**Product**
A small four-wheel rover base, driven over Wi-Fi from a phone or laptop, that carries course experiments around a classroom floor.

**Who needs it and why**
A robotics teaching programme runs its own fleet. Its technicians do the repairs at a bench and pay for the spares, so a broken rover has to be back in class the same day.

**Volume and cost**
- 100 a year.
- €130 each, built and tested, with any tooling spread over the first year.

**Use**
- Dry indoor floors. Cables taped across the room stand up to 12 mm high and must pass underneath.
- Carries 0.5 kg on a flat top deck.
- At least 0.3 m/s.
- Turns on the spot, with and without the load.
- Runs 2 hours on a charge.
- Stops when the radio link is lost. An off switch can be reached without tools.

**Size and mass**
- Storage bay: 310 mm long, 270 mm wide, 110 mm high.
- At most 1.25 kg without load, because pupils carry it.

**Handling**
- It gets picked up by the deck, loaded.
- It survives a flat drop of 80 mm onto its wheels, unladen.

**Must fit what we own**
- Experiment plates: four M5 screws, 56 mm lengthwise by 72 mm across, centred on the deck.
- Chargers: 12.6 V, 1 A, for three-cell lithium packs, with a 5.5 × 2.1 mm plug. Charging happens with the deck closed.

**Repair**
- Wheels, motors, battery and electronics can be changed with hand tools, leaving the body intact.

---

**What turning on the spot asks for**

The hardest line in the brief is turning on the spot. Steered front wheels alone can't do it, so the left and right wheels must run at different speeds. The first question is how many wheels to drive.

Four motors give the surest turn. A suitable gear motor with its nut weighs about 109 g, so two more take my 1.1 kg estimate to 1.32 kg, over the limit. Four at a rated 0.47 A draw 21 W from 11.1 V, and a 2.6 Ah pack (29 Wh) then lasts under 1.4 hours. They also cost more. I drive two wheels.

The other two could swivel. A 70 × 38 wheel trailing by 10 mm sweeps a radius of about 49 mm, and a pair of those fills most of the front of the rover. I fix the front axles and let their tyres scrub sideways.

That makes weight distribution the design problem. The wheels run 202 mm apart across and 197 mm apart lengthwise. In a turn the rear tyres must supply the turning moment and also hold the sideways reaction. With equal grip everywhere, the rear-to-front load ratio must be √(1 + (197/101)²) = 2.19, which puts 68.7% of the weight on the rear.

So the battery goes over the driven axle, centred 89 mm behind the middle and almost against the end wall. I estimate the centre of mass 19 mm behind the middle, which gives (116 + 19)/197 = 68.5%, just short of that. The idle axles stand 116 mm ahead of the middle, ahead of the tray's widest part.

A load makes it worse. With 0.5 kg centred on the deck the rear share falls to 65.5%, a rear-to-front ratio of 1.90, and on four equal tyres the rover would pivot about its idle axle. The front tyres may have at most 1.90/2.19 = 0.87 of the rear tyres' grip, or 0.69 where rubber has 0.8. So each front tyre wears a sleeve of polyolefin heat-shrink tube, 0.8 mm thick. I put its grip at 0.5 at most, and the ratio needed is then 2.19 × 0.5/0.8 = 1.37. At a cable the sleeves do no harm: the rear wheels push the idle ones over, and those need no grip.

**Wheels and drive**

With 0.5 kg right over the driven axle, each rear tyre carries about 6.2 N. At a friction of 0.8 it slips at 6.2 × 0.8 × 0.035 = 0.17 N m. The motor is rated at 0.2 N m and peaks at 0.6, so the tyres limit the drive. At 100 rpm a 70 mm wheel runs 0.37 m/s.

The wheel's size comes from clearance. The gearbox is 37 across and its bracket's upright 38, so 35 − 19 leaves 16 mm under the bracket. A 60 mm wheel would leave 11.

The motor is a centre-shaft unit with an M14 bush, held by one nut. At 4 N m the nut clamps with about 1,400 N, and friction on one face holds some 2.5 N m against the motor's 0.6. The bush is also the shaft's sleeve bearing. The wheel's centre hangs 28 mm outside it, which bends the 6 mm shaft to 6.2 × 28/21.2 = 8 MPa at the bush. The cross hole further out can see two or three times that, which is still little for steel. The drop loads the shaft far harder, and that has to be worked out along with the brackets. An M3 screw through boss and shaft carries the drive: 0.6 N m is 100 N at each shear face, about 20 MPa.

Each idle wheel turns with an M6 × 25 screw clamped in one 626 bearing. There is no drive torque here, only the wheel's load 36 mm outside the bearing and the tyre's sideways scrub.

**A tray from flat sheet**

At 100 a year, a mould of a few thousand euros would add tens of euros to each rover. Folded aluminium would shield the antenna inside. Printing a tray this long ties up a machine for hours. I choose rigid PVC sheet, 2 mm thick, routed or sawn and joined with solvent cement.

The tray is 246 long and 150 wide at four lobes, which carry the wheel brackets and the lid's screws. Between them it narrows to 112, which still takes the circuit board. The charging socket sits there, set back from the lobes. This outline takes sixteen walls where a plain box takes four, but they are mitred strips that need no mould. They stand in a rebate 1 mm deep round the floor, which locates them. The floor's rear tip is a separate panel, and the motor brackets bolt across that seam.

The rim stands 30 mm above the floor's underside. The pack on its rubber pads reaches 27, and its straps 28.2.

The lid is a flat sheet on four M6 screws with low heads. People lift the rover by it, so each screw pulls on a flange nut that lies under a doubled shelf in the lobe. The lid carries the plate's four holes, some smaller ones and eight small tabs.

**Brackets that keep the wheels straight**

The gearbox needs its 18.5 mm radius, a 2 mm foot and 0.5 mm of air, so the motor shafts lie 21 mm under the floor. The idler arm needs only its bearing and a 2.5 mm wall, so those axles lie 12 mm under it. The front tyres' sleeves take back 0.8 mm of the difference, and the body stands 2.4° nose down. I accept that in exchange for a shallow arm.

Clearance holes can't align a wheel. Each upright and arm has a tenon 26 long that passes through its foot into the floor. With 0.3 mm of play that is 0.3/26, or 0.7°. The M6 bolts only clamp. Without washers I hold them to 0.5 N m, which is about 420 N and roughly 15 MPa under the head.

The motor's upright is 4 mm thick. The standing load gives 6.2 N × 35 mm over 26 × 4²/6, or 3 MPa at the tenon, even without the gussets. The drop sets the thickness. I estimate 44 MPa in the upright for a flat 100 mm fall, against about 50 for PVC. If the upright alone took up the same energy, a 3 mm sheet would see 44 × √(4/3) = 51. At the brief's 80 mm it would still see 45, which is too close for me.

**Power, board and leads**

The existing chargers settle on three lithium cells, and that suits 12 V motors. Two motors and the controller draw about 12 W, which gives 2.4 hours.

An ESP32 and a TB6612FNG driver plug into one 100 × 70 carrier board, and a converter module is soldered to it. Bought modules keep the design cost down, and the two that plug in are quick to swap. A resistor in each motor's line brings the circuit to 10.6 Ω, so a stall on a full pack draws 1.19 A against the driver's continuous 1.2. The parts' tolerances can use up that margin, but the driver takes 3.2 A at peak, and a resettable fuse cuts a jammed motor off from 0.92 A.

The motor leads rise through 5 mm holes, run between the battery pads and end in keyed plugs. A cable tie under each hole keeps a pull off the motor's tags. The slide switch is worked through a window in the floor.

**Building and repairing**

The tray is cemented first, with the shelves setting rim-down on a flat plate. The brackets are built loose, with motor or bearing fitted, then bolted on. Wheels, board, battery and lid follow. The front tyres get their sleeves beforehand, shrunk on with hot air that is kept off the plastic rims.

A wheel comes off with one screw. The same spare fits all four places, but in front it needs a sleeve. Shrinking one on takes hot air, which is no hand tool, so some of the spare wheels are kept with their sleeves already on. The battery needs four lid screws and two new cable ties. A motor slides out inboard once its wheel and bush nut are off. Its leads run under the battery, so that comes out too, and the contacts have to be pushed out of the plug, because the plug won't pass the hole. The idle bearing is shut in behind cemented rings, so a worn one means a new bracket on two bolts.

**Check against the brief**

- Size: met, 274 × 240 × 91 mm.
- Mass: met on estimate, 1.1 kg.
- Speed: 0.37 m/s at the motor's rated 100 rpm. To be tested on a low pack, which gives less than the motor's 12 V, and the series resistor takes some of that. At rated torque even 11.1 V leaves only 72 rpm, or 0.26 m/s, under the 0.3 asked. A level floor takes less torque; how much has to be measured and the speed worked out from it before release. If it falls short, the motors need a faster gearing.
- Running time: 2.4 h by calculation, from a full pack at rated draw. To be tested, because the blocking diode behind the charging socket leaves the pack a little short of full.
- Clearance: met for the body, 16 mm at the lowest point. Climbing the cable from rest is missed on paper, and to be tested: against a bare round 12 mm one the centres of wheel and cable lie at 45°, so from rest a rear tyre needs a friction of 1.0, more than the 0.8 I count on. The brief doesn't ask for a start against a cable, and on paper a rolling rover gets over. Friction alone is enough once the tyre has risen 3 mm, where the angle is down to 39°; until then it lacks at most a fifth, or 0.6 mm of lift. At 0.3 m/s the tyre keeps 0.3 × cos 45° = 0.21 m/s up the cable's flank, which is good for 2 mm. The user notes tell a driver who has stopped against a cable to back off and take a run at it.
- Turning unladen: met on paper, and to be tested. The rear-to-front load ratio is 2.18, and with sleeves on the front tyres it needs 1.37.
- Turning with 0.5 kg centred on the deck: met on paper, 1.90 against 1.37, and to be tested on the classroom floors, because the sleeves' grip is my estimate. The sum allows a load up to about 48 mm ahead of the middle. Further forward it fails, so the buyer has to say whether experiments reach there. Once a sleeve has worn through to the rubber, the loaded rover may pivot about its idle axle while the rear tyres scrub, so a worn one has to be cut off and replaced. Axles at 130 mm wouldn't do instead of sleeves: about 68% against 70% needed.
- Payload: met at the deck's centre, where 5 N sags the lid by 0.185 × 5 × 112²/(3,000 × 2³) = 0.5 mm and the modules lie over 6 mm below; to be tested elsewhere. Between the lobes, where the lid spans 150 mm, the same sum gives 0.9 mm, and the battery straps lie 1.8 mm below.
- Lifting by the deck: to be tested; the nuts pull on the shelves, and from there the weight hangs on cemented joints.
- Drop of 80 mm: missed on paper, and to be tested. Joint corners may reach about 60 MPa in a 100 mm fall, so about 54 in this one. That is above PVC's 50 unless the tyres damp the blow. The brackets need stronger gussets, at the cost of a few grams; their size has to be worked out for the whole bracket, because a stiffer one takes a harder blow.
- Plates and chargers: met. The deck's 6 mm holes, 56 × 72 mm apart, are plain, so the lid comes off to bolt a plate on. The 5.5 × 2.1 mm socket works with the lid on.
- Off switch: met, with its lever 6 mm below the floor. Stop on lost link: firmware, to be tested.
- Repair: met for the listed items, with the motor the slowest.
- Cost: not costed. Parts, labour and testing have to be priced against the €130 before release. Two motors, bought wheels and modules, and a body without moulds serve it.

One bearing per idle wheel lets that wheel lean within the bearing's play. The ESP32's USB socket faces the driver, so the module must be unplugged for programming by cable.

The model that follows still has the present gussets. I won't release it until they are changed.

design.py (build123d, millimetres) builds the pieces and their assembly, and ends with product, the parts list, where each made piece names the folder of its shop programs. Its other words: bodies: what moves as one, the first standing still; joins: how the copies of a body hold; joints: a tree, each at 0 in the pose drawn; holds_by: the pair that keeps a setting, or hand, or load; flexible: thin and springy; rolls: how it runs on the floor; cables: drawn only; order: each copy with the way it comes from, and how far; show: about six seconds of the product at work; along: threaded on before the wire is fixed; in_place: wound, tied or threaded where it sits; carries: the load of its use; yearly: how many are made in a year; spec: the ratings, loads, sizes and flows of such a product; drives: what moves each axis; tools: tool points with their payload. Part 1 of 2:

FILE: design.py
"""Wi-Fi rover base: a solvent-welded PVC tray on two driven rear wheels and two idle front wheels."""

import math

from build123d import *


# Sizes on the body are measured from the middle of the floor's underside: x forward, y to the left.

# Tray and lid
SHEET = 2
WALL_H = 29
REBATE = 1  # deep, round the floor's edge: the walls stand in it
FIT = 0.1  # play in rebates and cemented mortises
END = (123, 30)  # corners of one quarter of the outline, from the nose round to the waist
LOBE_END = (102, 75)
LOBE_START = (60, 75)
WAIST = (44, 56)
SEAM_X = -LOBE_END[0]  # the floor's rear tip is a panel of its own
SIDE_HOLE, SIDE_HOLE_UP = 8.2, 2  # for the M8 neck of a 5.5 x 2.1 DC socket; above the wall's middle
SHELF_X, SHELF_Y, SHELF_CUT = 65, 54, 6  # its two free edges, and the cut corner between them
LID_SCREW_AT = (87, 63)
NUT_POCKET, NUT_POCKET_R = 10.25, 1  # across flats, for the hexagon of a DIN 6923 M6 flange nut and its glue
NUT_PAD_D = 16  # doubles the shelf above the nut's flange
SHELF_NUT_H, NUT_FLANGE_D, NUT_FLANGE_EDGE = 6, 14.2, 1.1  # the flange lies under the shelf
NUT_H = 5.2  # ISO 4032 M6
ACCESSORY_AT, ACCESSORY_HOLE = (28, 36), 6
PILOT_Y, PILOT_HOLE = 14, 3
TAB_HOLE_AT, TAB_HOLE = (95, 45), 4
TAB_L, TAB_W = 15, 6
TAB_AT = [(100, 58), (85, 32), (-100, 58), (-97, 32)]  # on the left; the right ones mirror them
WIRE_Y, WIRE_HOLE = 18, 5
WINDOW_L, WINDOW_W, WINDOW_R = 15, 9, 2  # in the floor, round the power switch
M3_CLEAR, M6_CLEAR = 3.4, 6.6
LID_SCREW_L, LID_HEAD_D, LID_HEAD_H = 8, 10, 1.5  # M6 with an ultra-low head

# Axles
REAR_X, REAR_DROP = -81, 21
FRONT_X, FRONT_DROP = 116, 12
WHEEL_Y = 82  # inner face of every rim
SHAFT_D = 6
AXLE_L = 25  # the idler axles are M6 button-head screws
CROSS_Y, SHAFT_CROSS_HOLE = 78, 3.1  # the wheel's M3 screw lies outside the rim, where a driver reaches it from below
BOSS_END_Y = 74

# Tenons: uprights and arms pass through their feet into the floor, which keeps each wheel straight within about a degree
TENON_L, TENON_RELIEF = 26, 1.6
GUSSET_TENON_L, GUSSET_RELIEF = 8, 1.1
MORTISE_R = 1
FLOOR_PLAY = 0.3  # the floor's mortises are dry, and take tenons of any sheet to ISO 11833-1

# Motor bracket
UPRIGHT_Y, UPRIGHT_W = 64, 38  # inner face, on which the gearbox seats
UPRIGHT_T = 4
BUSH_HOLE = 14.2  # for the M14 x 1.5 bush of a centre-shaft gear motor
FOOT_L, FOOT_EAR_Y = 76, 52
FOOT_BACK_Y, FOOT_CUT = 32, 8  # inner edge and its cut corners
MOTOR_BOLT_PITCH, MOTOR_BOLT_Y = 52, 40  # a 10 mm socket clears the gussets and the corner walls
GUSSET, GUSSET_LAND = 22, 2
BOLT_L = 25

# Idler bracket
ARM_Y, ARM_T, ARM_BACK_X = 62, 6, 58  # inner face, thickness, rear end
IDLER_FOOT_L, IDLER_FOOT_W, IDLER_FOOT_Y = 40, 33, 38
IDLER_BOLT_PITCH, IDLER_BOLT_Y = 20, 46
BEARING_D, BEARING_RING_D = 19, 10.2  # 626: 6 x 19 x 6
SEAT_D, SEAT_LEAD = 18.95, 0.4  # tight on the 626's outer ring
RING_D, RING_BORE = 23, 16.5  # the rings lap the outer ring only

# Gear motor, sold with its bush nut
GEARBOX_D, GEARBOX_L = 37, 25
CAN_D, CAN_L = 32, 19
BUSH_D, BUSH_NUT_AF, BUSH_NUT_H = 14, 21, 5
COLLAR_D, COLLAR_H = 20, 2  # the bush's collar, sunk in the gearbox's face
TAG_X, TAG_L = 10, 3
SHAFT_IN, SHAFT_PLAY = 10, 0.06  # inside the unit
SHAFT_LEAD = 0.5

# Wheel, sold with its tyre on: z runs outward from the rim's inner face
TYRE_D, TYRE_EDGE_D, WHEEL_W = 70, 68.6, 38
FLANGE_D, FLANGE_T = 66, 1.6
BARREL_D, DISH_D = 62.5, 59.5
WEB_Z, WEB_T = 18, 2
BOSS_D = 12
NOSE_D, NOSE_H, NOSE_HOLE = 9, 4, 4  # the boss's end in the outer dish
HUB_BORE, HUB_LEAD = 6.1, 0.5  # for the standard 6 mm shaft of such motors, which bottoms in it
LUG_D, LUG_H = 6, 7.5  # tapped M3, from the axis
HUB_SCREW_L = 12  # it passes through a motor's shaft into the boss's far wall, and bears on an idler axle
DRAFT, HUB_FILLET, LIP_FILLET = 1, 1, 0.5
GROOVES, GROOVE_W, GROOVE_DEPTH, GROOVE_SWEEP = 26, 2.6, 2.2, 7.5
SLEEVE_T, SLEEVE_GRIP = 0.8, 0.02  # on the front tyres, which must slide sideways in a turn; it sits tight on the rubber

# Carrier board: places are measured from its middle, which lies over the floor's
BOARD_L, BOARD_W, BOARD_T = 100, 70, 1.6
BOARD_HOLE_AT, BOARD_HOLE = (46, 31), 3.2
SPACER_H, BOARD_SCREW_L = 4, 12
PITCH, PIN, PIN_HOLE = 2.54, 0.64, 1  # standard 0.1 inch headers
SOCKET_H, SOCKET_DEPTH, CONTACT, TAIL = 8.5, 6.5, 0.6, 3
MODULE_T = 1.6
ESP_AT, ESP_PINS, ESP_ROWS = (17.5, -14.5), 15, 25.4  # ESP32 DevKit V1
ESP_L, ESP_W = 51.5, 28.5
DRIVER_AT, DRIVER_PINS, DRIVER_ROWS = (-24, -13.5), 8, 15.24  # TB6612FNG breakout
DRIVER_SIDE = 20.3
BUCK_AT, BUCK_PINS = (-0.5, 14.5), (25, 15)
BUCK_L, BUCK_W = 29, 19
XH_AT = {"left motor": (-40.5, 18.5, 90), "right motor": (-40.5, -2, 90), "battery": (38.5, 10, 270)}  # x, y, turn
XH_AT["charger"] = (-17, 29, 90)
XH_PITCH, XH_L, XH_W, XH_H, XH_OFF, XH_WALL, XH_MATED_H = 2.5, 7.4, 5.75, 7, 0.5, 0.8, 9.8  # JST XH, 2-way
SWITCH_AT, SWITCH_PITCH, SWITCH_HOLE = (36, 22), 4.7, 1.6  # it hangs under the board and is worked from below the floor
SWITCH_L, SWITCH_W, SWITCH_H, SWITCH_TRAVEL = 12.7, 6.9, 8, 4
WIRE_D, WIRE_BEND = 1.4, 8
TIE_BUNDLE, TIE_W, TIE_T, TIE_HEAD = 3, 2.5, 1, (5, 3.6, 4.7)  # round each pair of motor leads

# Battery: over the driven axle, so that the rear tyres can drag the front ones round in a turn
PACK_X = -89
PACK_L, PACK_W, PACK_H = 68, 56, 19  # three 18650 cells lie across the body, welded to their protection board and sleeved
PAD_L, PAD_W, PAD_H = 40, 10, 6  # the motor leads pass under the pack, between its two pads
STRAP_Y, STRAP_W, STRAP_T, STRAP_HEAD = 26, 3.6, 1.2, (6.4, 4.6, 6.2)
STRAP_SLOT = 2.2
PACK_LEAD_Y = 31

# Charging socket, in the left waist wall
JACK_FLANGE_D, JACK_FLANGE_H, JACK_NECK_D, JACK_NECK_L = 10, 2, 8, 8
JACK_BACK_D, JACK_L, JACK_MOUTH, JACK_DEPTH, JACK_PIN = 6.5, 13, 5.7, 10, 2
JACK_TAG_X, JACK_NUT_AF, JACK_NUT_H = 2, 13, 4

# Worked out
RIM_Z = SHEET - REBATE + WALL_H
WALL_Z = RIM_Z - WALL_H / 2
LID_TOP_Z = RIM_Z + SHEET
BOARD_Z = SHEET + SPACER_H
PARTS_Z = BOARD_Z + BOARD_T
PLUG_Z = PARTS_Z + XH_MATED_H
PACK_Z = SHEET + PAD_H + PACK_H / 2
JACK_Z = WALL_Z + SIDE_HOLE_UP
UPRIGHT_OUT_Y = UPRIGHT_Y + UPRIGHT_T
SHAFT_END_Y = ARM_Y + AXLE_L
TYRE_W = WHEEL_W - 2 * FLANGE_T
BOSS_END_Z, CROSS_Z = BOSS_END_Y - WHEEL_Y, CROSS_Y - WHEEL_Y
IDLER_FOOT_X = ARM_BACK_X + IDLER_FOOT_L / 2
HALF = [END, LOBE_END, LOBE_START, WAIST, *[(-x, y) for x, y in (WAIST, LOBE_START, LOBE_END, END)]]
OUTLINE = HALF + [(-x, -y) for x, y in HALF]
WALL_STARTS = {"End wall": -1, "Corner wall": 0, "Lobe wall": 1, "Step wall": 2, "Waist wall": 3}  # corner of OUTLINE
SIDES = (1, -1)  # left, right
MOTOR_BOLTS = [(REAR_X + k * MOTOR_BOLT_PITCH / 2, side * MOTOR_BOLT_Y) for side in SIDES for k in (-1, 1)]
IDLER_BOLTS = [(IDLER_FOOT_X + k * IDLER_BOLT_PITCH / 2, side * IDLER_BOLT_Y) for side in SIDES for k in (-1, 1)]
STRAP_SLOTS = [(PACK_X + k * (PACK_W + STRAP_SLOT) / 2, side * STRAP_Y) for side in SIDES for k in (-1, 1)]

# The idler axles lie nearer the floor than the motor shafts, so the body stands a little nose down; the front sleeves take some of it back.
RAKE = math.atan2(REAR_DROP - FRONT_DROP, FRONT_X - REAR_X) - math.asin(SLEEVE_T / math.dist((REAR_X, REAR_DROP), (FRONT_X, FRONT_DROP)))
RIDE_H = TYRE_D / 2 + REAR_DROP * math.cos(RAKE) + REAR_X * math.sin(RAKE)
BODY = Location((0, 0, RIDE_H), (0, math.degrees(RAKE), 0))

ON = (Align.CENTER, Align.CENTER, Align.MIN)
UNDER = (Align.CENTER, Align.CENTER, Align.MAX)


def four(at):
    """A place and its three mirror images."""
    return [(i * at[0], j * at[1]) for i in (1, -1) for j in (1, -1)]


def row(count):
    """Places along a header of so many pins, from its middle."""
    return [(k - (count - 1) / 2) * PITCH for k in range(count)]


def heading(k):
    """Direction of the outline from its corner k to the next, in degrees."""
    (x0, y0), (x1, y1) = OUTLINE[k], OUTLINE[k + 1]
    return math.degrees(math.atan2(y1 - y0, x1 - x0))


def wall_sizes(name):
    """A wall's outside length and its two mitres, each half the outline's turn at that end."""
    k = WALL_STARTS[name]
    start, end = [((heading(j) - heading(j - 1) + 180) % 360 - 180) / 2 for j in (k, k + 1)]
    return math.dist(OUTLINE[k], OUTLINE[k + 1]), start, end


ESP_PADS = [(ESP_AT[0] + x, ESP_AT[1] + side * ESP_ROWS / 2) for side in SIDES for x in row(ESP_PINS)]
DRIVER_PADS = [(DRIVER_AT[0] + side * DRIVER_ROWS / 2, DRIVER_AT[1] + y) for side in SIDES for y in row(DRIVER_PINS)]
BUCK_PADS = [(BUCK_AT[0] + x / 2, BUCK_AT[1] + y / 2) for x, y in four(BUCK_PINS)]
XH_PADS = {name: [(x, y + k * math.sin(math.radians(turn)) * XH_PITCH / 2) for k in (-1, 1)] for name, (x, y, turn) in XH_AT.items()}
SWITCH_PADS = [(SWITCH_AT[0] + k * SWITCH_PITCH, SWITCH_AT[1]) for k in (-1, 0, 1)]


# ---------------------------------------------------------------- tray and lid


def mortise(length, width):
    """For a tenon of that length along x; the cutter's round corners lie beyond it."""
    with BuildSketch() as slot:
        RectangleRounded(length + 2 * MORTISE_R, width, MORTISE_R)
    return slot.sketch


def tenoned(blank, root, length, height, relief):
    """A plate's outline with a tenon along the y of root; a notch at each side lets its shoulders seat."""
    with BuildSketch() as plate:
        add(blank)
        with Locations(root):
            Rectangle(length, height, align=(Align.CENTER, Align.MIN))
            with GridLocations(length + 2 * relief, 0, 2, 1):
                Circle(relief, mode=Mode.SUBTRACT)
    return plate.sketch


def floor_step():
    """What stands inside the walls' rebate."""
    with BuildSketch() as step:
        Polygon(*OUTLINE, align=None)
        offset(amount=-SHEET - FIT, kind=Kind.INTERSECTION)
    return step.sketch


def floor_panel(corners):
    with BuildPart() as panel:
        with BuildSketch():
            Polygon(*corners, align=None)
        extrude(amount=SHEET)
        with BuildSketch(Plane.XY.offset(SHEET)):
            Polygon(*OUTLINE, align=None)
            add(floor_step(), mode=Mode.SUBTRACT)
        extrude(amount=-REBATE, mode=Mode.SUBTRACT)
        with Locations(*MOTOR_BOLTS, *IDLER_BOLTS):
            Hole(M6_CLEAR / 2)
        with BuildSketch():
            with Locations(*STRAP_SLOTS):
                add(mortise(STRAP_W, STRAP_SLOT), rotation=90)
        extrude(amount=SHEET, mode=Mode.SUBTRACT)
    return panel.part


def make_floor():
    with BuildPart() as floor:
        add(floor_panel([(x, y) for x, y in OUTLINE if x >= SEAM_X]))
        with Locations(*[(REAR_X, side * WIRE_Y) for side in SIDES]):
            Hole(WIRE_HOLE / 2)
        with Locations(*four(BOARD_HOLE_AT)):
            Hole(M3_CLEAR / 2)
        with BuildSketch():
            with Locations(SWITCH_AT):
                RectangleRounded(WINDOW_L, WINDOW_W, WINDOW_R)
            with Locations(*[(REAR_X, side * (UPRIGHT_Y + UPRIGHT_T / 2)) for side in SIDES]):
                add(mortise(TENON_L, UPRIGHT_T + FLOOR_PLAY))
            with Locations(*[(IDLER_FOOT_X, side * (ARM_Y + ARM_T / 2)) for side in SIDES]):
                add(mortise(TENON_L, ARM_T + FLOOR_PLAY))
        extrude(amount=SHEET, mode=Mode.SUBTRACT)
    return floor.part


def make_floor_tip():
    return floor_panel([(x, y) for x, y in OUTLINE if x <= SEAM_X])


def wall(name):
    """A mitred strip along x, its outer face on y = 0."""
    length, start, end = wall_sizes(name)
    with BuildPart() as strip:
        with BuildSketch():
            Polygon((0, 0), (length, 0), (length - SHEET * math.tan(math.radians(end)), SHEET), (SHEET * math.tan(math.radians(start)), SHEET), align=None)
        extrude(amount=WALL_H / 2, both=True)
    return strip.part


def make_end_wall():
    return wall("End wall")


def make_corner_wall():
    return wall("Corner wall")


def make_lobe_wall():
    return wall("Lobe wall")


def make_step_wall():
    return wall("Step wall")


def make_waist_wall():
    with BuildPart() as strip:
        add(wall("Waist wall"))
        with Locations(Location((WAIST[0], 0, SIDE_HOLE_UP), (90, 0, 0))):
            Hole(SIDE_HOLE / 2)
    return strip.part


def nut_pocket():
    with BuildSketch() as pocket:
        RegularPolygon(NUT_POCKET / 2, 6, major_radius=False)
        fillet(pocket.vertices(), NUT_POCKET_R)
    return pocket.sketch


def make_shelf():
    """Fills a lobe's corner at the rim; its origin is the nut's middle."""
    with BuildSketch() as bay:
        Polygon(*OUTLINE, align=None)
        offset(amount=-SHEET, kind=Kind.INTERSECTION)
        Polygon((SHELF_X + SHELF_CUT, SHELF_Y), (END[0], SHELF_Y), (END[0], LOBE_END[1]), (SHELF_X, LOBE_END[1]), (SHELF_X, SHELF_Y + SHELF_CUT), align=None, mode=Mode.INTERSECT)
    with BuildPart() as shelf:
        with BuildSketch():
            with Locations((-LID_SCREW_AT[0], -LID_SCREW_AT[1])):
                add(bay.sketch)
        extrude(amount=SHEET / 2, both=True)
        extrude(nut_pocket(), amount=SHEET, both=True, mode=Mode.SUBTRACT)
    return shelf.part


def make_nut_pad():
    """Lies under a shelf: the lid's screw draws the nut's flange against it."""
    with BuildPart() as pad:
        Cylinder(NUT_PAD_D / 2, SHEET)
        extrude(nut_pocket(), amount=SHEET, both=True, mode=Mode.SUBTRACT)
    return pad.part


def make_lid():
    with BuildPart() as lid:
        with BuildSketch():
            Polygon(*OUTLINE, align=None)
        extrude(amount=SHEET)
        with Locations(*four(LID_SCREW_AT)):
            Hole(M6_CLEAR / 2)
        with Locations(*four(ACCESSORY_AT)):
            Hole(ACCESSORY_HOLE / 2)
        with Locations(*four(TAB_HOLE_AT)):
            Hole(TAB_HOLE / 2)
        with Locations((0, PILOT_Y), (0, -PILOT_Y)):
            Hole(PILOT_HOLE / 2)
    return lid.part


def make_lid_tab():
    with BuildPart() as tab:
        Box(TAB_L, TAB_W, SHEET, align=ON)
    return tab.part


def make_battery_pad():
    with BuildPart() as pad:
        Box(PAD_L, PAD_W, PAD_H, align=ON)
    return pad.part


# ---------------------------------------------------------------- brackets


def make_motor_foot():
    """Lies under the floor; its origin is over the shaft, on the line of the bolts."""
    front, ear, back = (y - MOTOR_BOLT_Y for y in (UPRIGHT_OUT_Y, FOOT_EAR_Y, FOOT_BACK_Y))
    half = [(FOOT_L / 2 - FOOT_CUT, back), (FOOT_L / 2, back + FOOT_CUT), (FOOT_L / 2, ear), (UPRIGHT_W / 2 + SHEET, front)]
    with BuildPart() as foot:
        with BuildSketch():
            Polygon(*half, *[(-x, y) for x, y in reversed(half)], align=None)
            with Locations((0, front)):  # open notch for the upright
                add(mortise(TENON_L, 2 * UPRIGHT_T), mode=Mode.SUBTRACT)
            with Locations((0, front - GUSSET / 2)), GridLocations(UPRIGHT_W + SHEET, 0, 2, 1):
                add(mortise(GUSSET_TENON_L, SHEET + FIT), rotation=90, mode=Mode.SUBTRACT)
        extrude(amount=SHEET)
        with GridLocations(MOTOR_BOLT_PITCH, 0, 2, 1):
            Hole(M6_CLEAR / 2)
    return foot.part


def make_upright():
    """Its origin is the motor's axis; -y points to the foot."""
    with BuildSketch() as blank:
        Circle(UPRIGHT_W / 2)
        Rectangle(UPRIGHT_W, REAR_DROP - SHEET, align=(Align.CENTER, Align.MAX))
    with BuildPart() as upright:
        extrude(tenoned(blank.sketch, Location((0, SHEET - REAR_DROP), 180), TENON_L, 2 * SHEET, TENON_RELIEF), amount=UPRIGHT_T)
        Hole(BUSH_HOLE / 2)
    return upright.part


def make_gusset():
    """Its origin is its square corner; x runs along the foot."""
    with BuildSketch() as blank:
        Polygon((0, 0), (GUSSET, 0), (GUSSET, GUSSET_LAND), (GUSSET_LAND, GUSSET), (0, GUSSET), align=None)
    with BuildPart() as gusset:
        extrude(tenoned(blank.sketch, Location((GUSSET / 2, 0), 180), GUSSET_TENON_L, SHEET, GUSSET_RELIEF), amount=SHEET / 2, both=True)
    return gusset.part


def make_idler_foot():
    """Its origin is midway between its bolts; +y points to the wheel."""
    arm = ARM_Y - IDLER_BOLT_Y
    with BuildPart() as foot:
        with BuildSketch():
            with Locations((0, IDLER_FOOT_Y - IDLER_BOLT_Y)):
                Rectangle(IDLER_FOOT_L, IDLER_FOOT_W, align=(Align.CENTER, Align.MIN))
            with Locations((0, arm + ARM_T / 2)):
                add(mortise(TENON_L, ARM_T + FIT), mode=Mode.SUBTRACT)
            with Locations((0, arm - GUSSET / 2)), GridLocations(IDLER_FOOT_L, 0, 2, 1):  # open notches for the gussets
                add(mortise(GUSSET_TENON_L, 2 * SHEET), rotation=90, mode=Mode.SUBTRACT)
        extrude(amount=SHEET)
        with GridLocations(IDLER_BOLT_PITCH, 0, 2, 1):
            Hole(M6_CLEAR / 2)
    return foot.part


def make_idler_arm():
    """Reaches forward from under the lobe; its origin is the bearing's middle, +y points up."""
    with BuildSketch() as blank:
        Circle(FRONT_DROP)
        Rectangle(FRONT_X - ARM_BACK_X, 2 * FRONT_DROP, align=(Align.MAX, Align.CENTER))
        with Locations((ARM_BACK_X - FRONT_X, FRONT_DROP)):  # rebate for the foot
            Rectangle(IDLER_FOOT_L + SHEET, SHEET, align=(Align.MIN, Align.MAX), mode=Mode.SUBTRACT)
    with BuildPart() as arm:
        extrude(tenoned(blank.sketch, Pos(IDLER_FOOT_X - FRONT_X, FRONT_DROP - SHEET), TENON_L, 2 * SHEET, TENON_RELIEF), amount=ARM_T / 2, both=True)
        with Locations((0, 0, ARM_T / 2)):
            CounterSinkHole(SEAT_D / 2, SEAT_D / 2 + SEAT_LEAD, counter_sink_angle=90)
    return arm.part


def make_bearing_ring():
    """One on each face of the arm shuts the bearing's outer ring in."""
    with BuildPart() as ring:
        Cylinder(RING_D / 2, SHEET)
        Hole(RING_BORE / 2)
    return ring.part


# ---------------------------------------------------------------- wheel


def make_hub():
    """A flanged barrel, dished from both sides, with a boss on its inner side."""
    lean = math.tan(math.radians(DRAFT))
    dish, flange, barrel, top = DISH_D / 2, FLANGE_D / 2, BARREL_D / 2, WEB_Z + WEB_T
    root = BOSS_D / 2 + lean * (WEB_Z - BOSS_END_Z)
    with BuildPart() as hub:
        with BuildSketch(Plane.XZ) as half:
            Polygon(
                (0, BOSS_END_Z), (BOSS_D / 2, BOSS_END_Z), (root, WEB_Z), (dish - lean * WEB_Z, WEB_Z), (dish, 0),
                (flange, 0), (flange, FLANGE_T), (barrel, FLANGE_T), (barrel, WHEEL_W - FLANGE_T), (flange, WHEEL_W - FLANGE_T), (flange, WHEEL_W),
                (dish, WHEEL_W), (dish - lean * (WHEEL_W - top), top), (NOSE_D / 2, top), (NOSE_D / 2, top + NOSE_H), (0, top + NOSE_H), align=None)
            fillet([v for v in half.vertices() if v.X > 0.1 and WEB_Z - 0.1 < v.Y < top + NOSE_H + 0.1], HUB_FILLET)
            fillet([v for v in half.vertices() if abs(v.X - dish) < 0.01], HUB_FILLET)
            fillet([v for v in half.vertices() if abs(v.X - flange) < 0.01 and not 0.1 < v.Y < WHEEL_W - 0.1], LIP_FILLET)
        revolve(axis=Axis.Z)
        with Locations(Location((0, 0, CROSS_Z), (-90, 0, 0))):
            Cylinder(LUG_D / 2, LUG_H, align=ON)
            Hole(1.5, depth=LUG_H)
        with Locations(Location((0, 0, BOSS_END_Z), (180, 0, 0))):
            CounterSinkHole(HUB_BORE / 2, HUB_BORE / 2 + HUB_LEAD, depth=SHAFT_END_Y - BOSS_END_Y, counter_sink_angle=90)
        Hole(NOSE_HOLE / 2)
    return hub.part


def make_tyre():
    """A crowned band with chevron grooves; its origin is its middle."""
    edge = TYRE_W / 2
    with BuildPart() as groove:
        with BuildSketch(Plane.YZ.offset(TYRE_D / 2 - GROOVE_DEPTH)):
            flank = [(-GROOVE_SWEEP / 2, -WHEEL_W / 2), (GROOVE_SWEEP / 2, 0), (-GROOVE_SWEEP / 2, WHEEL_W / 2)]
            Polygon(*[(y + GROOVE_W / 2, z) for y, z in flank], *[(y - GROOVE_W / 2, z) for y, z in reversed(flank)], align=None)
        extrude(amount=2 * GROOVE_DEPTH)
    with BuildPart() as tyre:
        with BuildSketch(Plane.XZ):
            with BuildLine():
                ThreePointArc((TYRE_EDGE_D / 2, -edge), (TYRE_D / 2, 0), (TYRE_EDGE_D / 2, edge))
                Polyline((TYRE_EDGE_D / 2, edge), (BARREL_D / 2, edge), (BARREL_D / 2, -edge), (TYRE_EDGE_D / 2, -edge))
            make_face()
        revolve(axis=Axis.Z)
        with PolarLocations(0, GROOVES):
            add(groove.part, mode=Mode.SUBTRACT)
    return tyre.part


def make_tyre_sleeve():
    """Heat-shrink tube, drawn in over a tyre's crown, which keeps it on; its origin is the tyre's middle."""
    end = TYRE_W / 2
    edge_in, crown_in = TYRE_EDGE_D / 2 - SLEEVE_GRIP, TYRE_D / 2 - SLEEVE_GRIP
    edge_out, crown_out = TYRE_EDGE_D / 2 + SLEEVE_T, TYRE_D / 2 + SLEEVE_T
    with BuildPart() as sleeve:
        with BuildSketch(Plane.XZ):
            with BuildLine():
                ThreePointArc((edge_out, -end), (crown_out, 0), (edge_out, end))
                Line((edge_out, end), (edge_in, end))
                ThreePointArc((edge_in, end), (crown_in, 0), (edge_in, -end))
                Line((edge_in, -end), (edge_out, -end))
            make_face()
        revolve(axis=Axis.Z)
    return sleeve.part


# ---------------------------------------------------------------- gear motor: the gearbox's face is z = 0, the shaft points to +z


def make_gearbox():
    with BuildPart() as case:
        Cylinder(GEARBOX_D / 2, GEARBOX_L, align=UNDER)
        fillet(case.edges().filter_by(GeomType.CIRCLE), 1)
        with PolarLocations(GEARBOX_D / 2 - 3.5, 3, start_angle=90):  # wells of the case screws
            Hole(2.2, depth=3)
        CounterBoreHole((SHAFT_D + SHAFT_PLAY) / 2, COLLAR_D / 2, COLLAR_H, depth=SHAFT_IN + SHAFT_PLAY)
    return case.part


def make_motor_bush():
    with BuildPart() as bush:
        Cylinder(BUSH_D / 2, UPRIGHT_T + BUSH_NUT_H, align=ON)
        chamfer(bush.edges().sort_by(Axis.Z)[-1], 0.5)
        Cylinder(COLLAR_D / 2, COLLAR_H, align=UNDER)
        Hole((SHAFT_D + SHAFT_PLAY) / 2)
    return bush.part


def make_motor_can():
    back = -GEARBOX_L - CAN_L
    with BuildPart() as can:
        with Locations((0, 0, back)):
            Cylinder(CAN_D / 2, CAN_L, align=ON)
            fillet(can.edges().sort_by(Axis.Z)[0], 1)
            Cylinder(4, 1.5, align=UNDER)  # rear bearing
            with GridLocations(2 * TAG_X, 0, 2, 1):  # solder tags
                Box(0.5, 2.8, TAG_L, align=UNDER)
    return can.part


def make_motor_shaft():
    with BuildPart() as shaft:
        Cylinder(SHAFT_D / 2, SHAFT_END_Y - UPRIGHT_Y, align=ON)
        Cylinder(SHAFT_D / 2, SHAFT_IN, align=UNDER)
        chamfer(shaft.edges().sort_by(Axis.Z)[-1], SHAFT_LEAD)
        with Locations(Location((0, 0, CROSS_Y - UPRIGHT_Y), (90, 0, 0))):
            Hole(SHAFT_CROSS_HOLE / 2)
    return shaft.part


# ---------------------------------------------------------------- standard parts


def hexagon(across_flats, height):
    """The chamfered prism of a nut or a bolt's head, standing on z = 0."""
    with BuildPart() as prism:
        Cylinder(across_flats * 0.58, height, align=ON)
        chamfer(prism.edges().filter_by(GeomType.CIRCLE), across_flats * 0.06)
        with BuildSketch():
            RegularPolygon(across_flats / 2, 6, major_radius=False)
        extrude(amount=height, mode=Mode.INTERSECT)
    return prism.part


def make_nut(d, across_flats, height):
    with BuildPart() as nut:
        add(hexagon(across_flats, height))
        Hole(d / 2)
    return nut.part


def make_lock_nut():
    with BuildPart() as nut:
        add(hexagon(5.5, 2.4))
        with Locations((0, 0, 2.4)):  # collar round the nylon ring
            Cone(2.6, 2.2, 1.6, align=ON)
        Hole(1.5)
    return nut.part


def make_flange_nut():
    with BuildPart() as nut:
        add(hexagon(10, SHELF_NUT_H))
        Cylinder(NUT_FLANGE_D / 2, NUT_FLANGE_EDGE, align=ON)
        with Locations((0, 0, NUT_FLANGE_EDGE)):  # the flange slopes up to the flats
            Cone(NUT_FLANGE_D / 2, 5, 0.9, align=ON)
        Hole(3)
    return nut.part


def shank(d, length):
    with BuildPart() as rod:
        Cylinder(d / 2, length, align=UNDER)
        chamfer(rod.edges().sort_by(Axis.Z)[0], d / 10)
    return rod.part


def make_bracket_bolt():
    with BuildPart() as bolt:
        add(hexagon(10, 4))
        add(shank(6, BOLT_L))
    return bolt.part


def make_lid_screw():
    with BuildPart() as screw:
        Cylinder(LID_HEAD_D / 2, LID_HEAD_H, align=ON)
        fillet(screw.edges().sort_by(Axis.Z)[-1], 0.7)
        add(shank(6, LID_SCREW_L))
        with BuildSketch(Plane.XY.offset(LID_HEAD_H)):
            RegularPolygon(3 / 2, 6, major_radius=False)
        extrude(amount=-2.5, mode=Mode.SUBTRACT)
    return screw.part


def make_pan_screw(length):
    with BuildPart() as screw:
        Cylinder(2.8, 2.4, align=ON)
        fillet(screw.edges().sort_by(Axis.Z)[-1], 1.2)
        add(shank(3, length))
        with Locations((0, 0, 2.4)):
            Box(3, 0.7, 1.4, align=UNDER, mode=Mode.SUBTRACT)
            Box(0.7, 3, 1.4, align=UNDER, mode=Mode.SUBTRACT)
    return screw.part


def make_axle_screw():
    with BuildPart() as screw:
        Cylinder(5.25, 3.3, align=ON)
        fillet(screw.edges().sort_by(Axis.Z)[-1], 2.8)
        add(shank(6, AXLE_L))
        with BuildSketch(Plane.XY.offset(3.3)):
            RegularPolygon(4 / 2, 6, major_radius=False)
        extrude(amount=-2.1, mode=Mode.SUBTRACT)
    return screw.part


def make_cable_tie():
    """Closed round the z axis, its head toward -y."""
    with BuildPart() as tie:
        Cylinder(TIE_BUNDLE / 2 + TIE_T, TIE_W)
        with Locations((0, -(TIE_BUNDLE + TIE_HEAD[1]) / 2 - TIE_T / 2, 0)):
            Box(*TIE_HEAD)
        Hole(TIE_BUNDLE / 2)
    return tie.part


def make_battery_strap():
    """A cable tie drawn tight round the pack and the floor; its origin is under the floor, below the pack's middle."""
    with BuildSketch() as bundle:
        Rectangle(PACK_W, PACK_Z, align=(Align.CENTER, Align.MIN))
        with Locations((0, PACK_Z)):
            SlotOverall(PACK_W, PACK_H)
    with BuildPart() as tie:
        with BuildSketch(Plane.XZ):
            add(bundle.sketch)
            offset(amount=STRAP_T)
            add(bundle.sketch, mode=Mode.SUBTRACT)
        extrude(amount=STRAP_W / 2, both=True)
        with Locations(Location((STRAP_HEAD[0] - PACK_W / 2, 0, -STRAP_HEAD[1] / 2), (90, 0, 0))):
            Box(*STRAP_HEAD)
    return tie.part


def make_ring(bore, outside, height):
    with BuildPart() as ring:
        Cylinder(outside / 2, height, align=ON)
        Hole(bore / 2)
    return ring.part


def make_bearing_outer():
    with BuildPart() as ring:
        add(make_ring(BEARING_RING_D + 0.1, BEARING_D, ARM_T))
        with Locations((0, 0, 0), (0, 0, ARM_T)):  # the seals lie back from the faces
            Cylinder(RING_BORE / 2, 0.6, mode=Mode.SUBTRACT)
    return ring.part


# ---------------------------------------------------------------- electronics: what stands on the board has the board's top at z = 0


def make_carrier_board():
    with BuildPart() as board:
        Box(BOARD_L, BOARD_W, BOARD_T, align=ON)
        with Locations(*four(BOARD_HOLE_AT)):
            Hole(BOARD_HOLE / 2)
        with Locations(*ESP_PADS, *DRIVER_PADS, *BUCK_PADS, *sum(XH_PADS.values(), [])):
            Hole(PIN_HOLE / 2)
        with Locations(*SWITCH_PADS):
            Hole(SWITCH_HOLE / 2)
    return board.part


def make_socket_strip(count):
    with BuildPart() as strip:
        Box(count * PITCH, 2.5, SOCKET_H, align=ON)
        with Locations(*[(x, 0) for x in row(count)]):
            Box(PIN, PIN, TAIL, align=UNDER)
            with Locations((0, 0, SOCKET_H)):
                Box(CONTACT, CONTACT, SOCKET_DEPTH, align=UNDER, mode=Mode.SUBTRACT)
    return strip.part


def module_headers(count, rows):
    """Two pin headers along x under a plug-in module, whose underside is z = 0."""
    with BuildPart() as headers:
        with GridLocations(0, rows, 1, 2):
            Box(count * PITCH, PITCH, PITCH, align=UNDER)
            with Locations(*[(x, 0, MODULE_T + 1) for x in row(count)]):
                Box(PIN, PIN, MODULE_T + 1 + PITCH + SOCKET_DEPTH - 0.5, align=UNDER)
    return headers.part


def make_esp32_board():
    with BuildPart() as module:
        with BuildSketch():
            RectangleRounded(ESP_L, ESP_W, 2)
            with Locations(*four((ESP_L / 2 - 2.4, ESP_W / 2 - 2.4))):
                Circle(1.4, mode=Mode.SUBTRACT)
        extrude(amount=MODULE_T)
        add(module_headers(ESP_PINS, ESP_ROWS))
        with Locations((ESP_L / 2 - 12.75, 0, MODULE_T)):  # radio module, antenna forward
            Box(25.5, 18, 0.8, align=ON)
        with Locations((-12, 0, MODULE_T)):  # USB bridge
            Box(5, 5, 0.9, align=ON)
        with Locations((-7, 7, MODULE_T)):  # 3.3 V regulator
            Box(6.5, 3.5, 1.6, align=ON)
    return module.part


def make_esp32_shield():
    with BuildPart() as metal:
        with Locations((ESP_L / 2 - 15.7, 0, MODULE_T + 0.8)):
            Box(17.6, 15.8, 2.3, align=ON)
        with Locations((-ESP_L / 2 + 2.3, 0, MODULE_T)):  # micro USB socket
            Box(5.6, 7.5, 2.6, align=ON)
            with Locations((-1, 0, 0.3)):
                Box(5.6, 6.9, 2, align=ON, mode=Mode.SUBTRACT)
        with Locations(*[(-ESP_L / 2 + 3.5, side * 7.3, MODULE_T) for side in SIDES]):  # reset and boot buttons
            Box(4, 3, 1.5, align=ON)
            Cylinder(0.9, 2.1, align=ON)
    return metal.part


def make_driver_board():
    with BuildPart() as module:
        Box(DRIVER_SIDE, DRIVER_SIDE, MODULE_T, align=ON)
        add(module_headers(DRIVER_PINS, DRIVER_ROWS))
    return module.part


def make_driver_chip():
    with BuildPart() as parts:
        with Locations((2.5, 0, MODULE_T)):
            Box(7.8, 5.6, 1.3, align=ON)
            Box(7.4, 7.6, 0.4, align=ON)
        with Locations((-6.5, -2.5, MODULE_T)):  # tantalum capacitor
            Box(2.8, 3.5, 1.9, align=ON)
        with Locations((-6.5, 3, MODULE_T), (-3.5, 3, MODULE_T)):
            Box(0.8, 1.6, 0.8, align=ON)
    return parts.part


def make_converter_board():
    with BuildPart() as module:
        Box(BUCK_L, BUCK_W, MODULE_T, align=ON)
        with GridLocations(*BUCK_PINS, 2, 2):
            Hole(PIN_HOLE / 2)
    return module.part


def make_converter_parts():
    with BuildPart() as parts:
        with Locations((-6, 3.5, MODULE_T)):  # inductor
            Box(7, 7, 4, align=ON)
        with Locations((7, 3.5, MODULE_T)):  # capacitor
            Box(6.6, 6.6, 1, align=ON)
            Cylinder(3.15, 7.7, align=ON)
        with Locations((0, -4, MODULE_T)):  # switching chip
            Box(4.9, 3.9, 1.5, align=ON)
    return parts.part


def make_single_pin():
    with BuildPart() as pin:
        Box(PITCH, PITCH, PITCH, align=ON)
        with Locations((0, 0, -TAIL)):
            Box(PIN, PIN, TAIL + PITCH + 6, align=ON)
    return pin.part


def xh_room():
    """The plug's body, with the two ribs that key it to the socket's slots."""
    with BuildPart() as room:
        with Locations((0, -XH_OFF, 2)):
            Box(XH_L - 2 * XH_WALL, XH_W - 2 * XH_WALL, XH_MATED_H - 2, align=ON)
            with Locations(*[(side * 1.8, XH_W / 2 - XH_WALL / 2, 1) for side in SIDES]):
                Box(1, XH_WALL, XH_MATED_H - 3, align=ON)
    return room.part


def xh_pins(side):
    with BuildPart() as pins:
        with Locations((0, 0, -TAIL)), GridLocations(XH_PITCH, 0, 2, 1):
            Box(side, side, TAIL + XH_H - 1, align=ON)
    return pins.part


def make_xh_socket():
    with BuildPart() as socket:
        with Locations((0, -XH_OFF, 0)):
            Box(XH_L, XH_W, XH_H, align=ON)
        add(xh_room(), mode=Mode.SUBTRACT)
        add(xh_pins(PIN))
    return socket.part


def make_xh_plug():
    with BuildPart() as plug:
        add(xh_room())
        with Locations((0, -XH_OFF, XH_MATED_H)):  # finger ledge
            Box(XH_L, XH_W - 2 * XH_WALL, 1, align=UNDER)
        add(xh_pins(CONTACT), mode=Mode.SUBTRACT)
    return plug.part


def make_switch_body():
    with BuildPart() as body:
        Box(SWITCH_L, SWITCH_W, SWITCH_H, align=ON)
        with Locations((0, 0, SWITCH_H)):
            Box(4.2 + SWITCH_TRAVEL, 3.2, 1, align=UNDER, mode=Mode.SUBTRACT)
        with GridLocations(SWITCH_PITCH, 0, 3, 1):
            Box(1.2, 0.4, TAIL, align=UNDER)
    return body.part


def make_switch_lever():
    with BuildPart() as lever:
        with Locations((-SWITCH_TRAVEL / 2, 0, SWITCH_H - 0.95)):
            Box(4, 3, 4.95, align=ON)
    return lever.part


def make_battery_pack():
    """The sleeved pack; its origin is its middle, and its cells lie along y."""
    with BuildPart() as pack:
        with BuildSketch(Plane.XZ):
            SlotOverall(PACK_W, PACK_H)
        extrude(amount=PACK_L / 2, both=True)
        fillet(pack.faces().filter_by(Axis.Y).edges(), 1)
    return pack.part


def make_charge_socket():
    """The wall's outer face is z = 0; the plug enters from +z."""
    with BuildPart() as socket:
        Cylinder(JACK_FLANGE_D / 2, JACK_FLANGE_H, align=ON)
        Cylinder(JACK_NECK_D / 2, JACK_NECK_L, align=UNDER)
        Cylinder(JACK_BACK_D / 2, JACK_L - TAG_L, align=UNDER)
        with GridLocations(2 * JACK_TAG_X, 0, 2, 1):  # solder tags
            Box(0.5, 2, JACK_L, align=UNDER)
        with Locations((0, 0, JACK_FLANGE_H)):
            Cylinder(JACK_MOUTH / 2, JACK_DEPTH, align=UNDER, mode=Mode.SUBTRACT)
        Cylinder(JACK_PIN / 2, JACK_DEPTH, align=UNDER)
    return socket.part


# ---------------------------------------------------------------- places

QUARTERS = [Rot(0, 0, 0), Rot(0, 0, 180), Rot(180, 0, 0), Rot(0, 180, 0)]  # front left, rear right, front right, rear left
SHELF_NUTS = [tuple((turn * Pos(*LID_SCREW_AT)).position)[:2] for turn in QUARTERS]
ON_BOARD = BODY * Pos(0, 0, PARTS_Z)
PLUGGED = ON_BOARD * Pos(0, 0, SOCKET_H + PITCH)
UNDER_BOARD = BODY * Location((*SWITCH_AT, BOARD_Z), (180, 0, 0))
JACK = BODY * Location((0, WAIST[1], JACK_Z), (-90, 0, 0))


def walls(name, count):
    k = WALL_STARTS[name]
    return [BODY * Pos(0, 0, WALL_Z) * turn * Location((*OUTLINE[k], 0), (0, 0, heading(k))) for turn in QUARTERS[:count]]


def both(x):
    """Frames under the floor at x, left then right, each with +y toward its wheel."""
    return [BODY * Location((x, 0, 0), (0, 0, turn)) for turn in (0, 180)]


def rear(y):
    """On the motor shafts at that distance from the middle: z outward, y down."""
    return [side * Location((0, y, -REAR_DROP), (-90, 0, 0)) for side in both(REAR_X)]


def front(y):
    return [side * Location((0, y, -FRONT_DROP), (-90, 0, 0)) for side in both(FRONT_X)]


def gussets(x, spacing, y):
    """A pair on each side, their square corners at y."""
    return [side * Plane((k * spacing / 2, y, -SHEET), x_dir=(0, -1, 0), z_dir=(1, 0, 0)).location for side in both(x) for k in (-1, 1)]


def wheels(y):
    return rear(y) + front(y)

if __name__ == "__main__":
    end_wall, corner_wall, lobe_wall, step_wall, waist_wall = make_end_wall(), make_corner_wall(), make_lobe_wall(), make_step_wall(), make_waist_wall()
    shelf, lid_tab, gusset, motor_foot, upright = make_shelf(), make_lid_tab(), make_gusset(), make_motor_foot(), make_upright()
    idler_foot, idler_arm, bearing_ring, nut_pad, battery_pad = make_idler_foot(), make_idler_arm(), make_bearing_ring(), make_nut_pad(), make_battery_pad()
    hub, tyre, tyre_sleeve = make_hub(), make_tyre(), make_tyre_sleeve()
    gearbox, bush, can, shaft = make_gearbox(), make_motor_bush(), make_motor_can(), make_motor_shaft()
    bearing_outer, bearing_inner = make_bearing_outer(), make_ring(SHAFT_D, BEARING_RING_D, ARM_T)
    bolt, lid_screw, axle, flange_nut = make_bracket_bolt(), make_lid_screw(), make_axle_screw(), make_flange_nut()
    hub_screw, board_screw = make_pan_screw(HUB_SCREW_L), make_pan_screw(BOARD_SCREW_L)
    bush_nut, nut, lock_nut = make_nut(BUSH_D, BUSH_NUT_AF, BUSH_NUT_H), make_nut(6, 10, NUT_H), make_lock_nut()
    spacer, cable_tie, strap = make_ring(BOARD_HOLE, 6, SPACER_H), make_cable_tie(), make_battery_strap()
    long_socket, short_socket = make_socket_strip(ESP_PINS), make_socket_strip(DRIVER_PINS)
    single_pin, xh_socket, xh_plug = make_single_pin(), make_xh_socket(), make_xh_plug()

    assembly = Compound(children=[
        BODY * make_floor(),  # Floor-1
        BODY * make_floor_tip(),  # Floor tip-1
        *[at * end_wall for at in walls("End wall", 2)],  # End wall
        *[at * corner_wall for at in walls("Corner wall", 4)],  # Corner wall
        *[at * lobe_wall for at in walls("Lobe wall", 4)],  # Lobe wall
        *[at * step_wall for at in walls("Step wall", 4)],  # Step wall
        *[at * waist_wall for at in walls("Waist wall", 2)],  # Waist wall
        *[BODY * Pos(0, 0, RIM_Z - SHEET / 2) * turn * Pos(*LID_SCREW_AT) * shelf for turn in QUARTERS],  # Shelf
        *[BODY * Pos(x, y, RIM_Z - 1.5 * SHEET) * nut_pad for x, y in SHELF_NUTS],  # Nut pad
        *[BODY * Pos(x, y, RIM_Z - SHELF_NUT_H) * flange_nut for x, y in SHELF_NUTS],  # Shelf nut
        BODY * Pos(0, 0, RIM_Z) * make_lid(),  # Lid-1
        *[BODY * Pos(x, side * y, LID_TOP_Z) * lid_tab for x, y in TAB_AT for side in SIDES],  # Lid tab
        *[BODY * Pos(x, y, LID_TOP_Z) * lid_screw for x, y in four(LID_SCREW_AT)],  # Lid screw
        *[side * Pos(0, MOTOR_BOLT_Y, -SHEET) * motor_foot for side in both(REAR_X)],  # Motor foot
        *[at * upright for at in rear(UPRIGHT_Y)],  # Upright
        *[at * gusset for at in gussets(REAR_X, UPRIGHT_W + SHEET, UPRIGHT_OUT_Y)],  # Gusset
        *[at * gearbox for at in rear(UPRIGHT_Y)],  # Gearbox
        *[at * bush for at in rear(UPRIGHT_Y)],  # Motor bush
        *[at * can for at in rear(UPRIGHT_Y)],  # Motor can
        *[at * shaft for at in rear(UPRIGHT_Y)],  # Motor shaft
        *[at * bush_nut for at in rear(UPRIGHT_OUT_Y)],  # Bush nut
        *[side * Pos(0, IDLER_BOLT_Y, -SHEET) * idler_foot for side in both(IDLER_FOOT_X)],  # Idler foot
        *[BODY * Location((FRONT_X, side * (ARM_Y + ARM_T / 2), -FRONT_DROP), (90, 0, 0)) * idler_arm for side in SIDES],  # Idler arm
        *[at * gusset for at in gussets(IDLER_FOOT_X, IDLER_FOOT_L - SHEET, ARM_Y)],  # Gusset
        *[at * bearing_ring for at in front(ARM_Y - SHEET / 2) + front(ARM_Y + ARM_T + SHEET / 2)],  # Bearing ring
        *[at * bearing_outer for at in front(ARM_Y)],  # Bearing outer
        *[at * bearing_inner for at in front(ARM_Y)],  # Bearing inner
        *[at * Rot(180, 0, 0) * axle for at in front(ARM_Y)],  # Idler axle
        *[at * nut for at in front(ARM_Y + ARM_T)],  # Axle nut
        *[BODY * Location((x, y, -SHEET), (180, 0, 90)) * bolt for x, y in MOTOR_BOLTS + IDLER_BOLTS],  # Bracket bolt
        *[BODY * Pos(x, y, SHEET) * nut for x, y in MOTOR_BOLTS + IDLER_BOLTS],  # Bracket nut
        *[at * hub for at in wheels(WHEEL_Y)],  # Hub
        *[at * tyre for at in wheels(WHEEL_Y + WHEEL_W / 2)],  # Tyre
        *[at * tyre_sleeve for at in front(WHEEL_Y + WHEEL_W / 2)],  # Tyre sleeve
        *[at * Location((0, LUG_H, 0), (-90, 0, 0)) * hub_screw for at in rear(CROSS_Y)],  # Hub screw
        *[at * Location((0, SHAFT_D / 2 + HUB_SCREW_L, 0), (-90, 0, 0)) * hub_screw for at in front(CROSS_Y)],  # Hub screw
        *[side * Pos(0, WIRE_Y, -TIE_HEAD[2] / 2) * cable_tie for side in both(REAR_X)],  # Cable tie
        BODY * Pos(0, 0, BOARD_Z) * make_carrier_board(),  # Carrier board-1
        *[BODY * Pos(x, y, SHEET) * spacer for x, y in four(BOARD_HOLE_AT)],  # Board spacer
        *[ON_BOARD * Pos(x, y) * board_screw for x, y in four(BOARD_HOLE_AT)],  # Board screw
        *[BODY * Location((x, y, 0), (180, 0, 0)) * lock_nut for x, y in four(BOARD_HOLE_AT)],  # Floor nut
        *[ON_BOARD * Pos(ESP_AT[0], ESP_AT[1] + side * ESP_ROWS / 2) * long_socket for side in SIDES],  # Long socket
        *[ON_BOARD * Location((DRIVER_AT[0] + side * DRIVER_ROWS / 2, DRIVER_AT[1], 0), (0, 0, 90)) * short_socket for side in SIDES],  # Short socket
        *[ON_BOARD * Pos(x, y) * single_pin for x, y in BUCK_PADS],  # Single pin
        *[ON_BOARD * Location((x, y, 0), (0, 0, turn)) * xh_socket for x, y, turn in XH_AT.values()],  # Wire socket
        *[ON_BOARD * Location((x, y, 0), (0, 0, turn)) * xh_plug for x, y, turn in XH_AT.values()],  # Wire plug
        UNDER_BOARD * make_switch_body(),  # Power switch-1
        UNDER_BOARD * make_switch_lever(),  # Switch lever-1
        PLUGGED * Pos(*ESP_AT) * make_esp32_board(),  # ESP32 module-1
        PLUGGED * Pos(*ESP_AT) * make_esp32_shield(),  # ESP32 shield-1
        PLUGGED * Location((*DRIVER_AT, 0), (0, 0, 90)) * make_driver_board(),  # Motor driver-1
        PLUGGED * Location((*DRIVER_AT, 0), (0, 0, 90)) * make_driver_chip(),  # Driver chip-1
        ON_BOARD * Pos(*BUCK_AT, PITCH) * make_converter_board(),  # Converter-1
        ON_BOARD * Pos(*BUCK_AT, PITCH) * make_converter_parts(),  # Converter parts-1
        *[BODY * Pos(PACK_X, side * STRAP_Y, SHEET) * battery_pad for side in SIDES],  # Battery pad
        BODY * Pos(PACK_X, 0, PACK_Z) * make_battery_pack(),  # Battery pack-1
        *[BODY * Pos(PACK_X, side * STRAP_Y) * strap for side in SIDES],  # Battery strap
        JACK * make_charge_socket(),  # Charge socket-1
        JACK * Pos(0, 0, -SHEET - JACK_NUT_H) * make_nut(JACK_NECK_D, JACK_NUT_AF, JACK_NUT_H),  # Socket nut-1
    ])


# ---------------------------------------------------------------- product


def point(x, y, z):
    """A place on the body, in the product's frame."""
    return [round(v, 4) for v in (BODY * Pos(x, y, z)).position]


def way(x, y, z):
    """A direction on the body, in the product's frame."""
    return [round(v, 6) for v in Vector(x, y, z).normalized().rotate(Axis.Y, math.degrees(RAKE))]


def copies(name, *numbers):
    return [f"{name}-{n}" for n in numbers]


def put(names, direction=(0, 0, 1), travel=40):
    return {"put": [names] if isinstance(names, str) else names, "from": way(*direction), "travel": travel}


def thread(male, d, pitch, start, end):
    return {"male": male, "d": d, "pitch": pitch, "from": start, "to": end}


def pvc(folder):
    return {"folder": folder, "material": "PVC", "finish": "#8398d0 plastic"}


def lead(finish, *stations):
    return {"d": WIRE_D, "finish": finish, "through": [["frame", point(*at), way(*toward)] for at, toward in stations]}


def into_plug(x, y, toward):
    """The last two stations of a lead that comes level along toward and turns down into the plug's contact at x, y."""
    return ((x - WIRE_BEND * toward[0], y - WIRE_BEND * toward[1], PLUG_Z + WIRE_BEND), toward), ((x, y, PLUG_Z), (0, 0, -1))


def motor_lead(side, k, finish):
    """From a motor's tag, up through the floor, forward under the battery and over to its plug; k says which of the pair."""
    x, y = XH_PADS["left motor" if side > 0 else "right motor"][k > 0]
    tag_y, hole_y, low = UPRIGHT_Y - GEARBOX_L - CAN_L - TAG_L, side * WIRE_Y + k * TIE_BUNDLE / 4, SHEET + PAD_H - WIRE_D
    return lead(
        finish,
        ((REAR_X + k * TAG_X, side * tag_y, -REAR_DROP), (0, -side, 0)),
        ((REAR_X + k * (TAG_X - 4), side * (tag_y - 7), -REAR_DROP + 6), (-k * 0.7, 0, 1)),
        ((REAR_X, hole_y, -2 * TIE_W), (0, side * 0.1, 1)),
        ((REAR_X, hole_y, 0), (0, 0, 1)),
        ((REAR_X + WIRE_BEND, hole_y, low), (1, 0, 0)),
        ((PACK_X + (PACK_W - PACK_H / 2) / 2, hole_y, low), (1, 0, 0.1)),
        ((x - 2 * WIRE_BEND, (y + hole_y) / 2, PLUG_Z - 2), (0.3, (y - hole_y) / 20, 1)),
        *into_plug(x, y, (1, 0, 0)))


def battery_lead(k, finish):
    """From the pack, along the left wall under the charging socket and over to the plug; k says which of the pair."""
    x, y = XH_PADS["battery"][k < 0]
    apart, aisle = -k * WIRE_D * 0.75, (BOARD_W / 2 + WAIST[1]) / 2
    return lead(
        finish,
        ((PACK_X + PACK_W / 2, PACK_LEAD_Y + apart, PACK_Z), (1, 0, 0)),
        ((-BOARD_HOLE_AT[0], BOARD_W / 2 + apart, PACK_Z - 1), (1, 0.8, -0.4)),
        ((-20, aisle + apart, SHEET + WIRE_D), (1, 0, 0)),
        ((20, aisle + apart, SHEET + WIRE_D), (1, 0, 0)),
        ((BOARD_L / 2 + 3 + apart, BOARD_W / 2 - 3, PLUG_Z), (0.3, -1, 0.8)),
        *into_plug(x, y, (-0.8, -0.6, 0)))


def charge_lead(k, finish):
    """From a tag of the charging socket over to its plug; k says which of the pair."""
    return lead(finish, ((k * JACK_TAG_X, WAIST[1] - JACK_L, JACK_Z), (0, -1, 0)), *into_plug(*XH_PADS["charger"][k < 0], (-1, 0, 0)))


def motor_group(n, side):
    inboard, outboard, below = (0, -side, 0), (0, side, 0), (0, 0, -1)
    return {"group": f"motor bracket {n}", "steps": [
        {"put": [f"Motor foot-{n}"]},
        put(f"Upright-{n}", below),
        put(copies("Gusset", 2 * n - 1, 2 * n), below),
        put([f"{name}-{n}" for name in ("Gearbox", "Motor bush", "Motor can", "Motor shaft")], inboard, 60),
        put(f"Bush nut-{n}", outboard, 30)]}  # 4 N m, with a threadlocker for plastics


def idler_group(n, side):
    inboard, outboard, below = (0, -side, 0), (0, side, 0), (0, 0, -1)
    return {"group": f"idler bracket {n}", "steps": [
        {"put": [f"Idler arm-{n}"]},
        put(f"Bearing ring-{n + 2 if side > 0 else n}", (0, 1, 0), 10),
        put([f"Bearing outer-{n}", f"Bearing inner-{n}"], (0, -1, 0), 15),
        put(f"Bearing ring-{n if side > 0 else n + 2}", (0, -1, 0), 10),
        put(f"Idler foot-{n}"),
        put(copies("Gusset", 2 * n + 3, 2 * n + 4), below),
        put(f"Idler axle-{n}", inboard),
        put(f"Axle nut-{n}", outboard, 30)]}  # 4 N m on the bearing's inner ring, with a threadlocker


def wheel_steps(n, side):
    wheel, outboard, screw = [f"Hub-{n}", f"Tyre-{n}"], (0, side, 0), put(f"Hub screw-{n}", (0, 0, -1), 20)
    if n < 3:
        return [put(wheel, outboard, 30), screw]
    sleeved = {"group": f"front wheel {n - 2}", "steps": [
        {"put": wheel},
        {"put": [f"Tyre sleeve-{n - 2}"], "in_place": "tied"}]}  # hot air draws it in round the tyre
    return [sleeved, put(f"@front wheel {n - 2}", outboard, 30), screw]


def shelf_group(n):
    return {"group": f"shelf {n}", "steps": [{"put": [f"Shelf nut-{n}"]}, put(f"Nut pad-{n}", travel=10), put(f"Shelf-{n}", travel=10)]}


GEAR_MOTOR = "centre-shaft gear motor 37 mm, brushed, 12 V, 100 rpm, 0.2 N m, 0.47 A, M14 bush"
ESP32 = "ESP32 DevKit V1 Wi-Fi module, 30 pins, 5 V 0.25 A"
DRIVER = "TB6612FNG dual motor driver module, 13.5 V, 1.2 A a channel, 3.2 A peak"
CONVERTER = "TPS5430DDA step-down converter module, 29 x 19, pins IN+ IN- OUT+ OUT- on 25 x 15, 6 to 20 V in, 5 V 2 A out"
SWITCH = "slide switch SPDT, 12.7 x 6.9, 4 mm travel, lever 4"
WHEEL = "hobby robot wheel 70 x 38, plastic hub with chevron tyre, 6 mm bore, tapped M3 for its lock screw"
PACK = "lithium-ion battery pack 3S1P 18650, 11.1 V 2.6 Ah, 5 A, 68 x 56 x 19, with balancing protection board, thermistor and leads"
WHEEL_NAMES = ["rear left", "rear right", "front left", "front right"]
WALL_RING = ["End wall-1", "Corner wall-1", "Lobe wall-1", "Step wall-1", "Waist wall-1", "Step wall-4", "Lobe wall-4", "Corner wall-4",
             "End wall-2", "Corner wall-2", "Lobe wall-2", "Step wall-2", "Waist wall-2", "Step wall-3", "Lobe wall-3", "Corner wall-3"]
ON_TIP = ["Corner wall-4", "End wall-2", "Corner wall-2"]
SOLDERED = copies("Long socket", 1, 2) + copies("Short socket", 1, 2) + copies("Single pin", 1, 2, 3, 4) + copies("Wire socket", 1, 2, 3, 4)

product = {
    "name": "Wi-Fi four-wheel rover base",
    "yearly": 100,
    "pieces": {
        "Floor": pvc("floor"),
        "Floor tip": pvc("floor_tip"),
        "End wall": pvc("end_wall"),
        "Corner wall": pvc("corner_wall"),
        "Lobe wall": pvc("lobe_wall"),
        "Step wall": pvc("step_wall"),
        "Waist wall": pvc("waist_wall"),
        "Shelf": pvc("shelf"),
        "Nut pad": pvc("nut_pad"),
        "Lid": pvc("lid"),
        "Lid tab": pvc("lid_tab"),
        "Motor foot": pvc("motor_foot"),
        "Upright": pvc("upright"),
        "Gusset": pvc("gusset"),
        "Idler foot": pvc("idler_foot"),
        "Idler arm": pvc("idler_arm"),
        "Bearing ring": pvc("bearing_ring"),
        "Battery pad": {"folder": "battery_pad", "material": "rubber EPDM", "finish": "black rubber"},
        "Carrier board": {"folder": "carrier_board", "material": "FR4", "finish": "green"},
        "Hub": {"bought": WHEEL, "material": "ABS", "finish": "#c9c8bd plastic", "grams": 23, "threads": [thread(False, 3, 0.5, [0, y, CROSS_Z], [0, math.copysign(HUB_BORE / 2, y), CROSS_Z]) for y in (LUG_H, -BOSS_D / 2)]},
        "Tyre": {"bought": WHEEL, "material": "rubber", "finish": "black rubber", "grams": 25},
        "Tyre sleeve": {"bought": "polyolefin heat-shrink tube 2:1, 80 mm before shrinking, without adhesive, cut to the tyre's width", "material": "plastic", "finish": "black plastic", "grams": 7, "flexible": True},
        "Gearbox": {"bought": GEAR_MOTOR, "material": "plastic", "finish": "#27385f plastic", "grams": 38},
        "Motor bush": {"bought": GEAR_MOTOR, "material": "steel", "finish": "zinc steel", "grams": 7, "threads": [thread(True, BUSH_D, 1.5, [0, 0, 0], [0, 0, UPRIGHT_T + BUSH_NUT_H])]},
        "Motor can": {"bought": GEAR_MOTOR, "material": "steel", "finish": "zinc steel", "grams": 48},
        "Motor shaft": {"bought": GEAR_MOTOR, "material": "steel", "finish": "steel", "grams": 7},
        "Bush nut": {"bought": "bush nut M14x1.5, hexagon 21, 5 thick", "material": "steel", "finish": "zinc steel", "grams": 9, "threads": [thread(False, BUSH_D, 1.5, [0, 0, 0], [0, 0, BUSH_NUT_H])]},
        "Bearing outer": {"bought": "BEARING 626", "finish": "blackened steel"},
        "Bearing inner": {"bought": "BEARING 626"},
        "Idler axle": {"bought": f"ISO7380 M6x{AXLE_L}", "finish": "zinc steel"},
        "Axle nut": {"bought": "ISO4032 M6", "finish": "zinc steel"},
        "Bracket bolt": {"bought": f"ISO4017 M6x{BOLT_L}", "finish": "zinc steel"},
        "Bracket nut": {"bought": "ISO4032 M6", "finish": "zinc steel"},
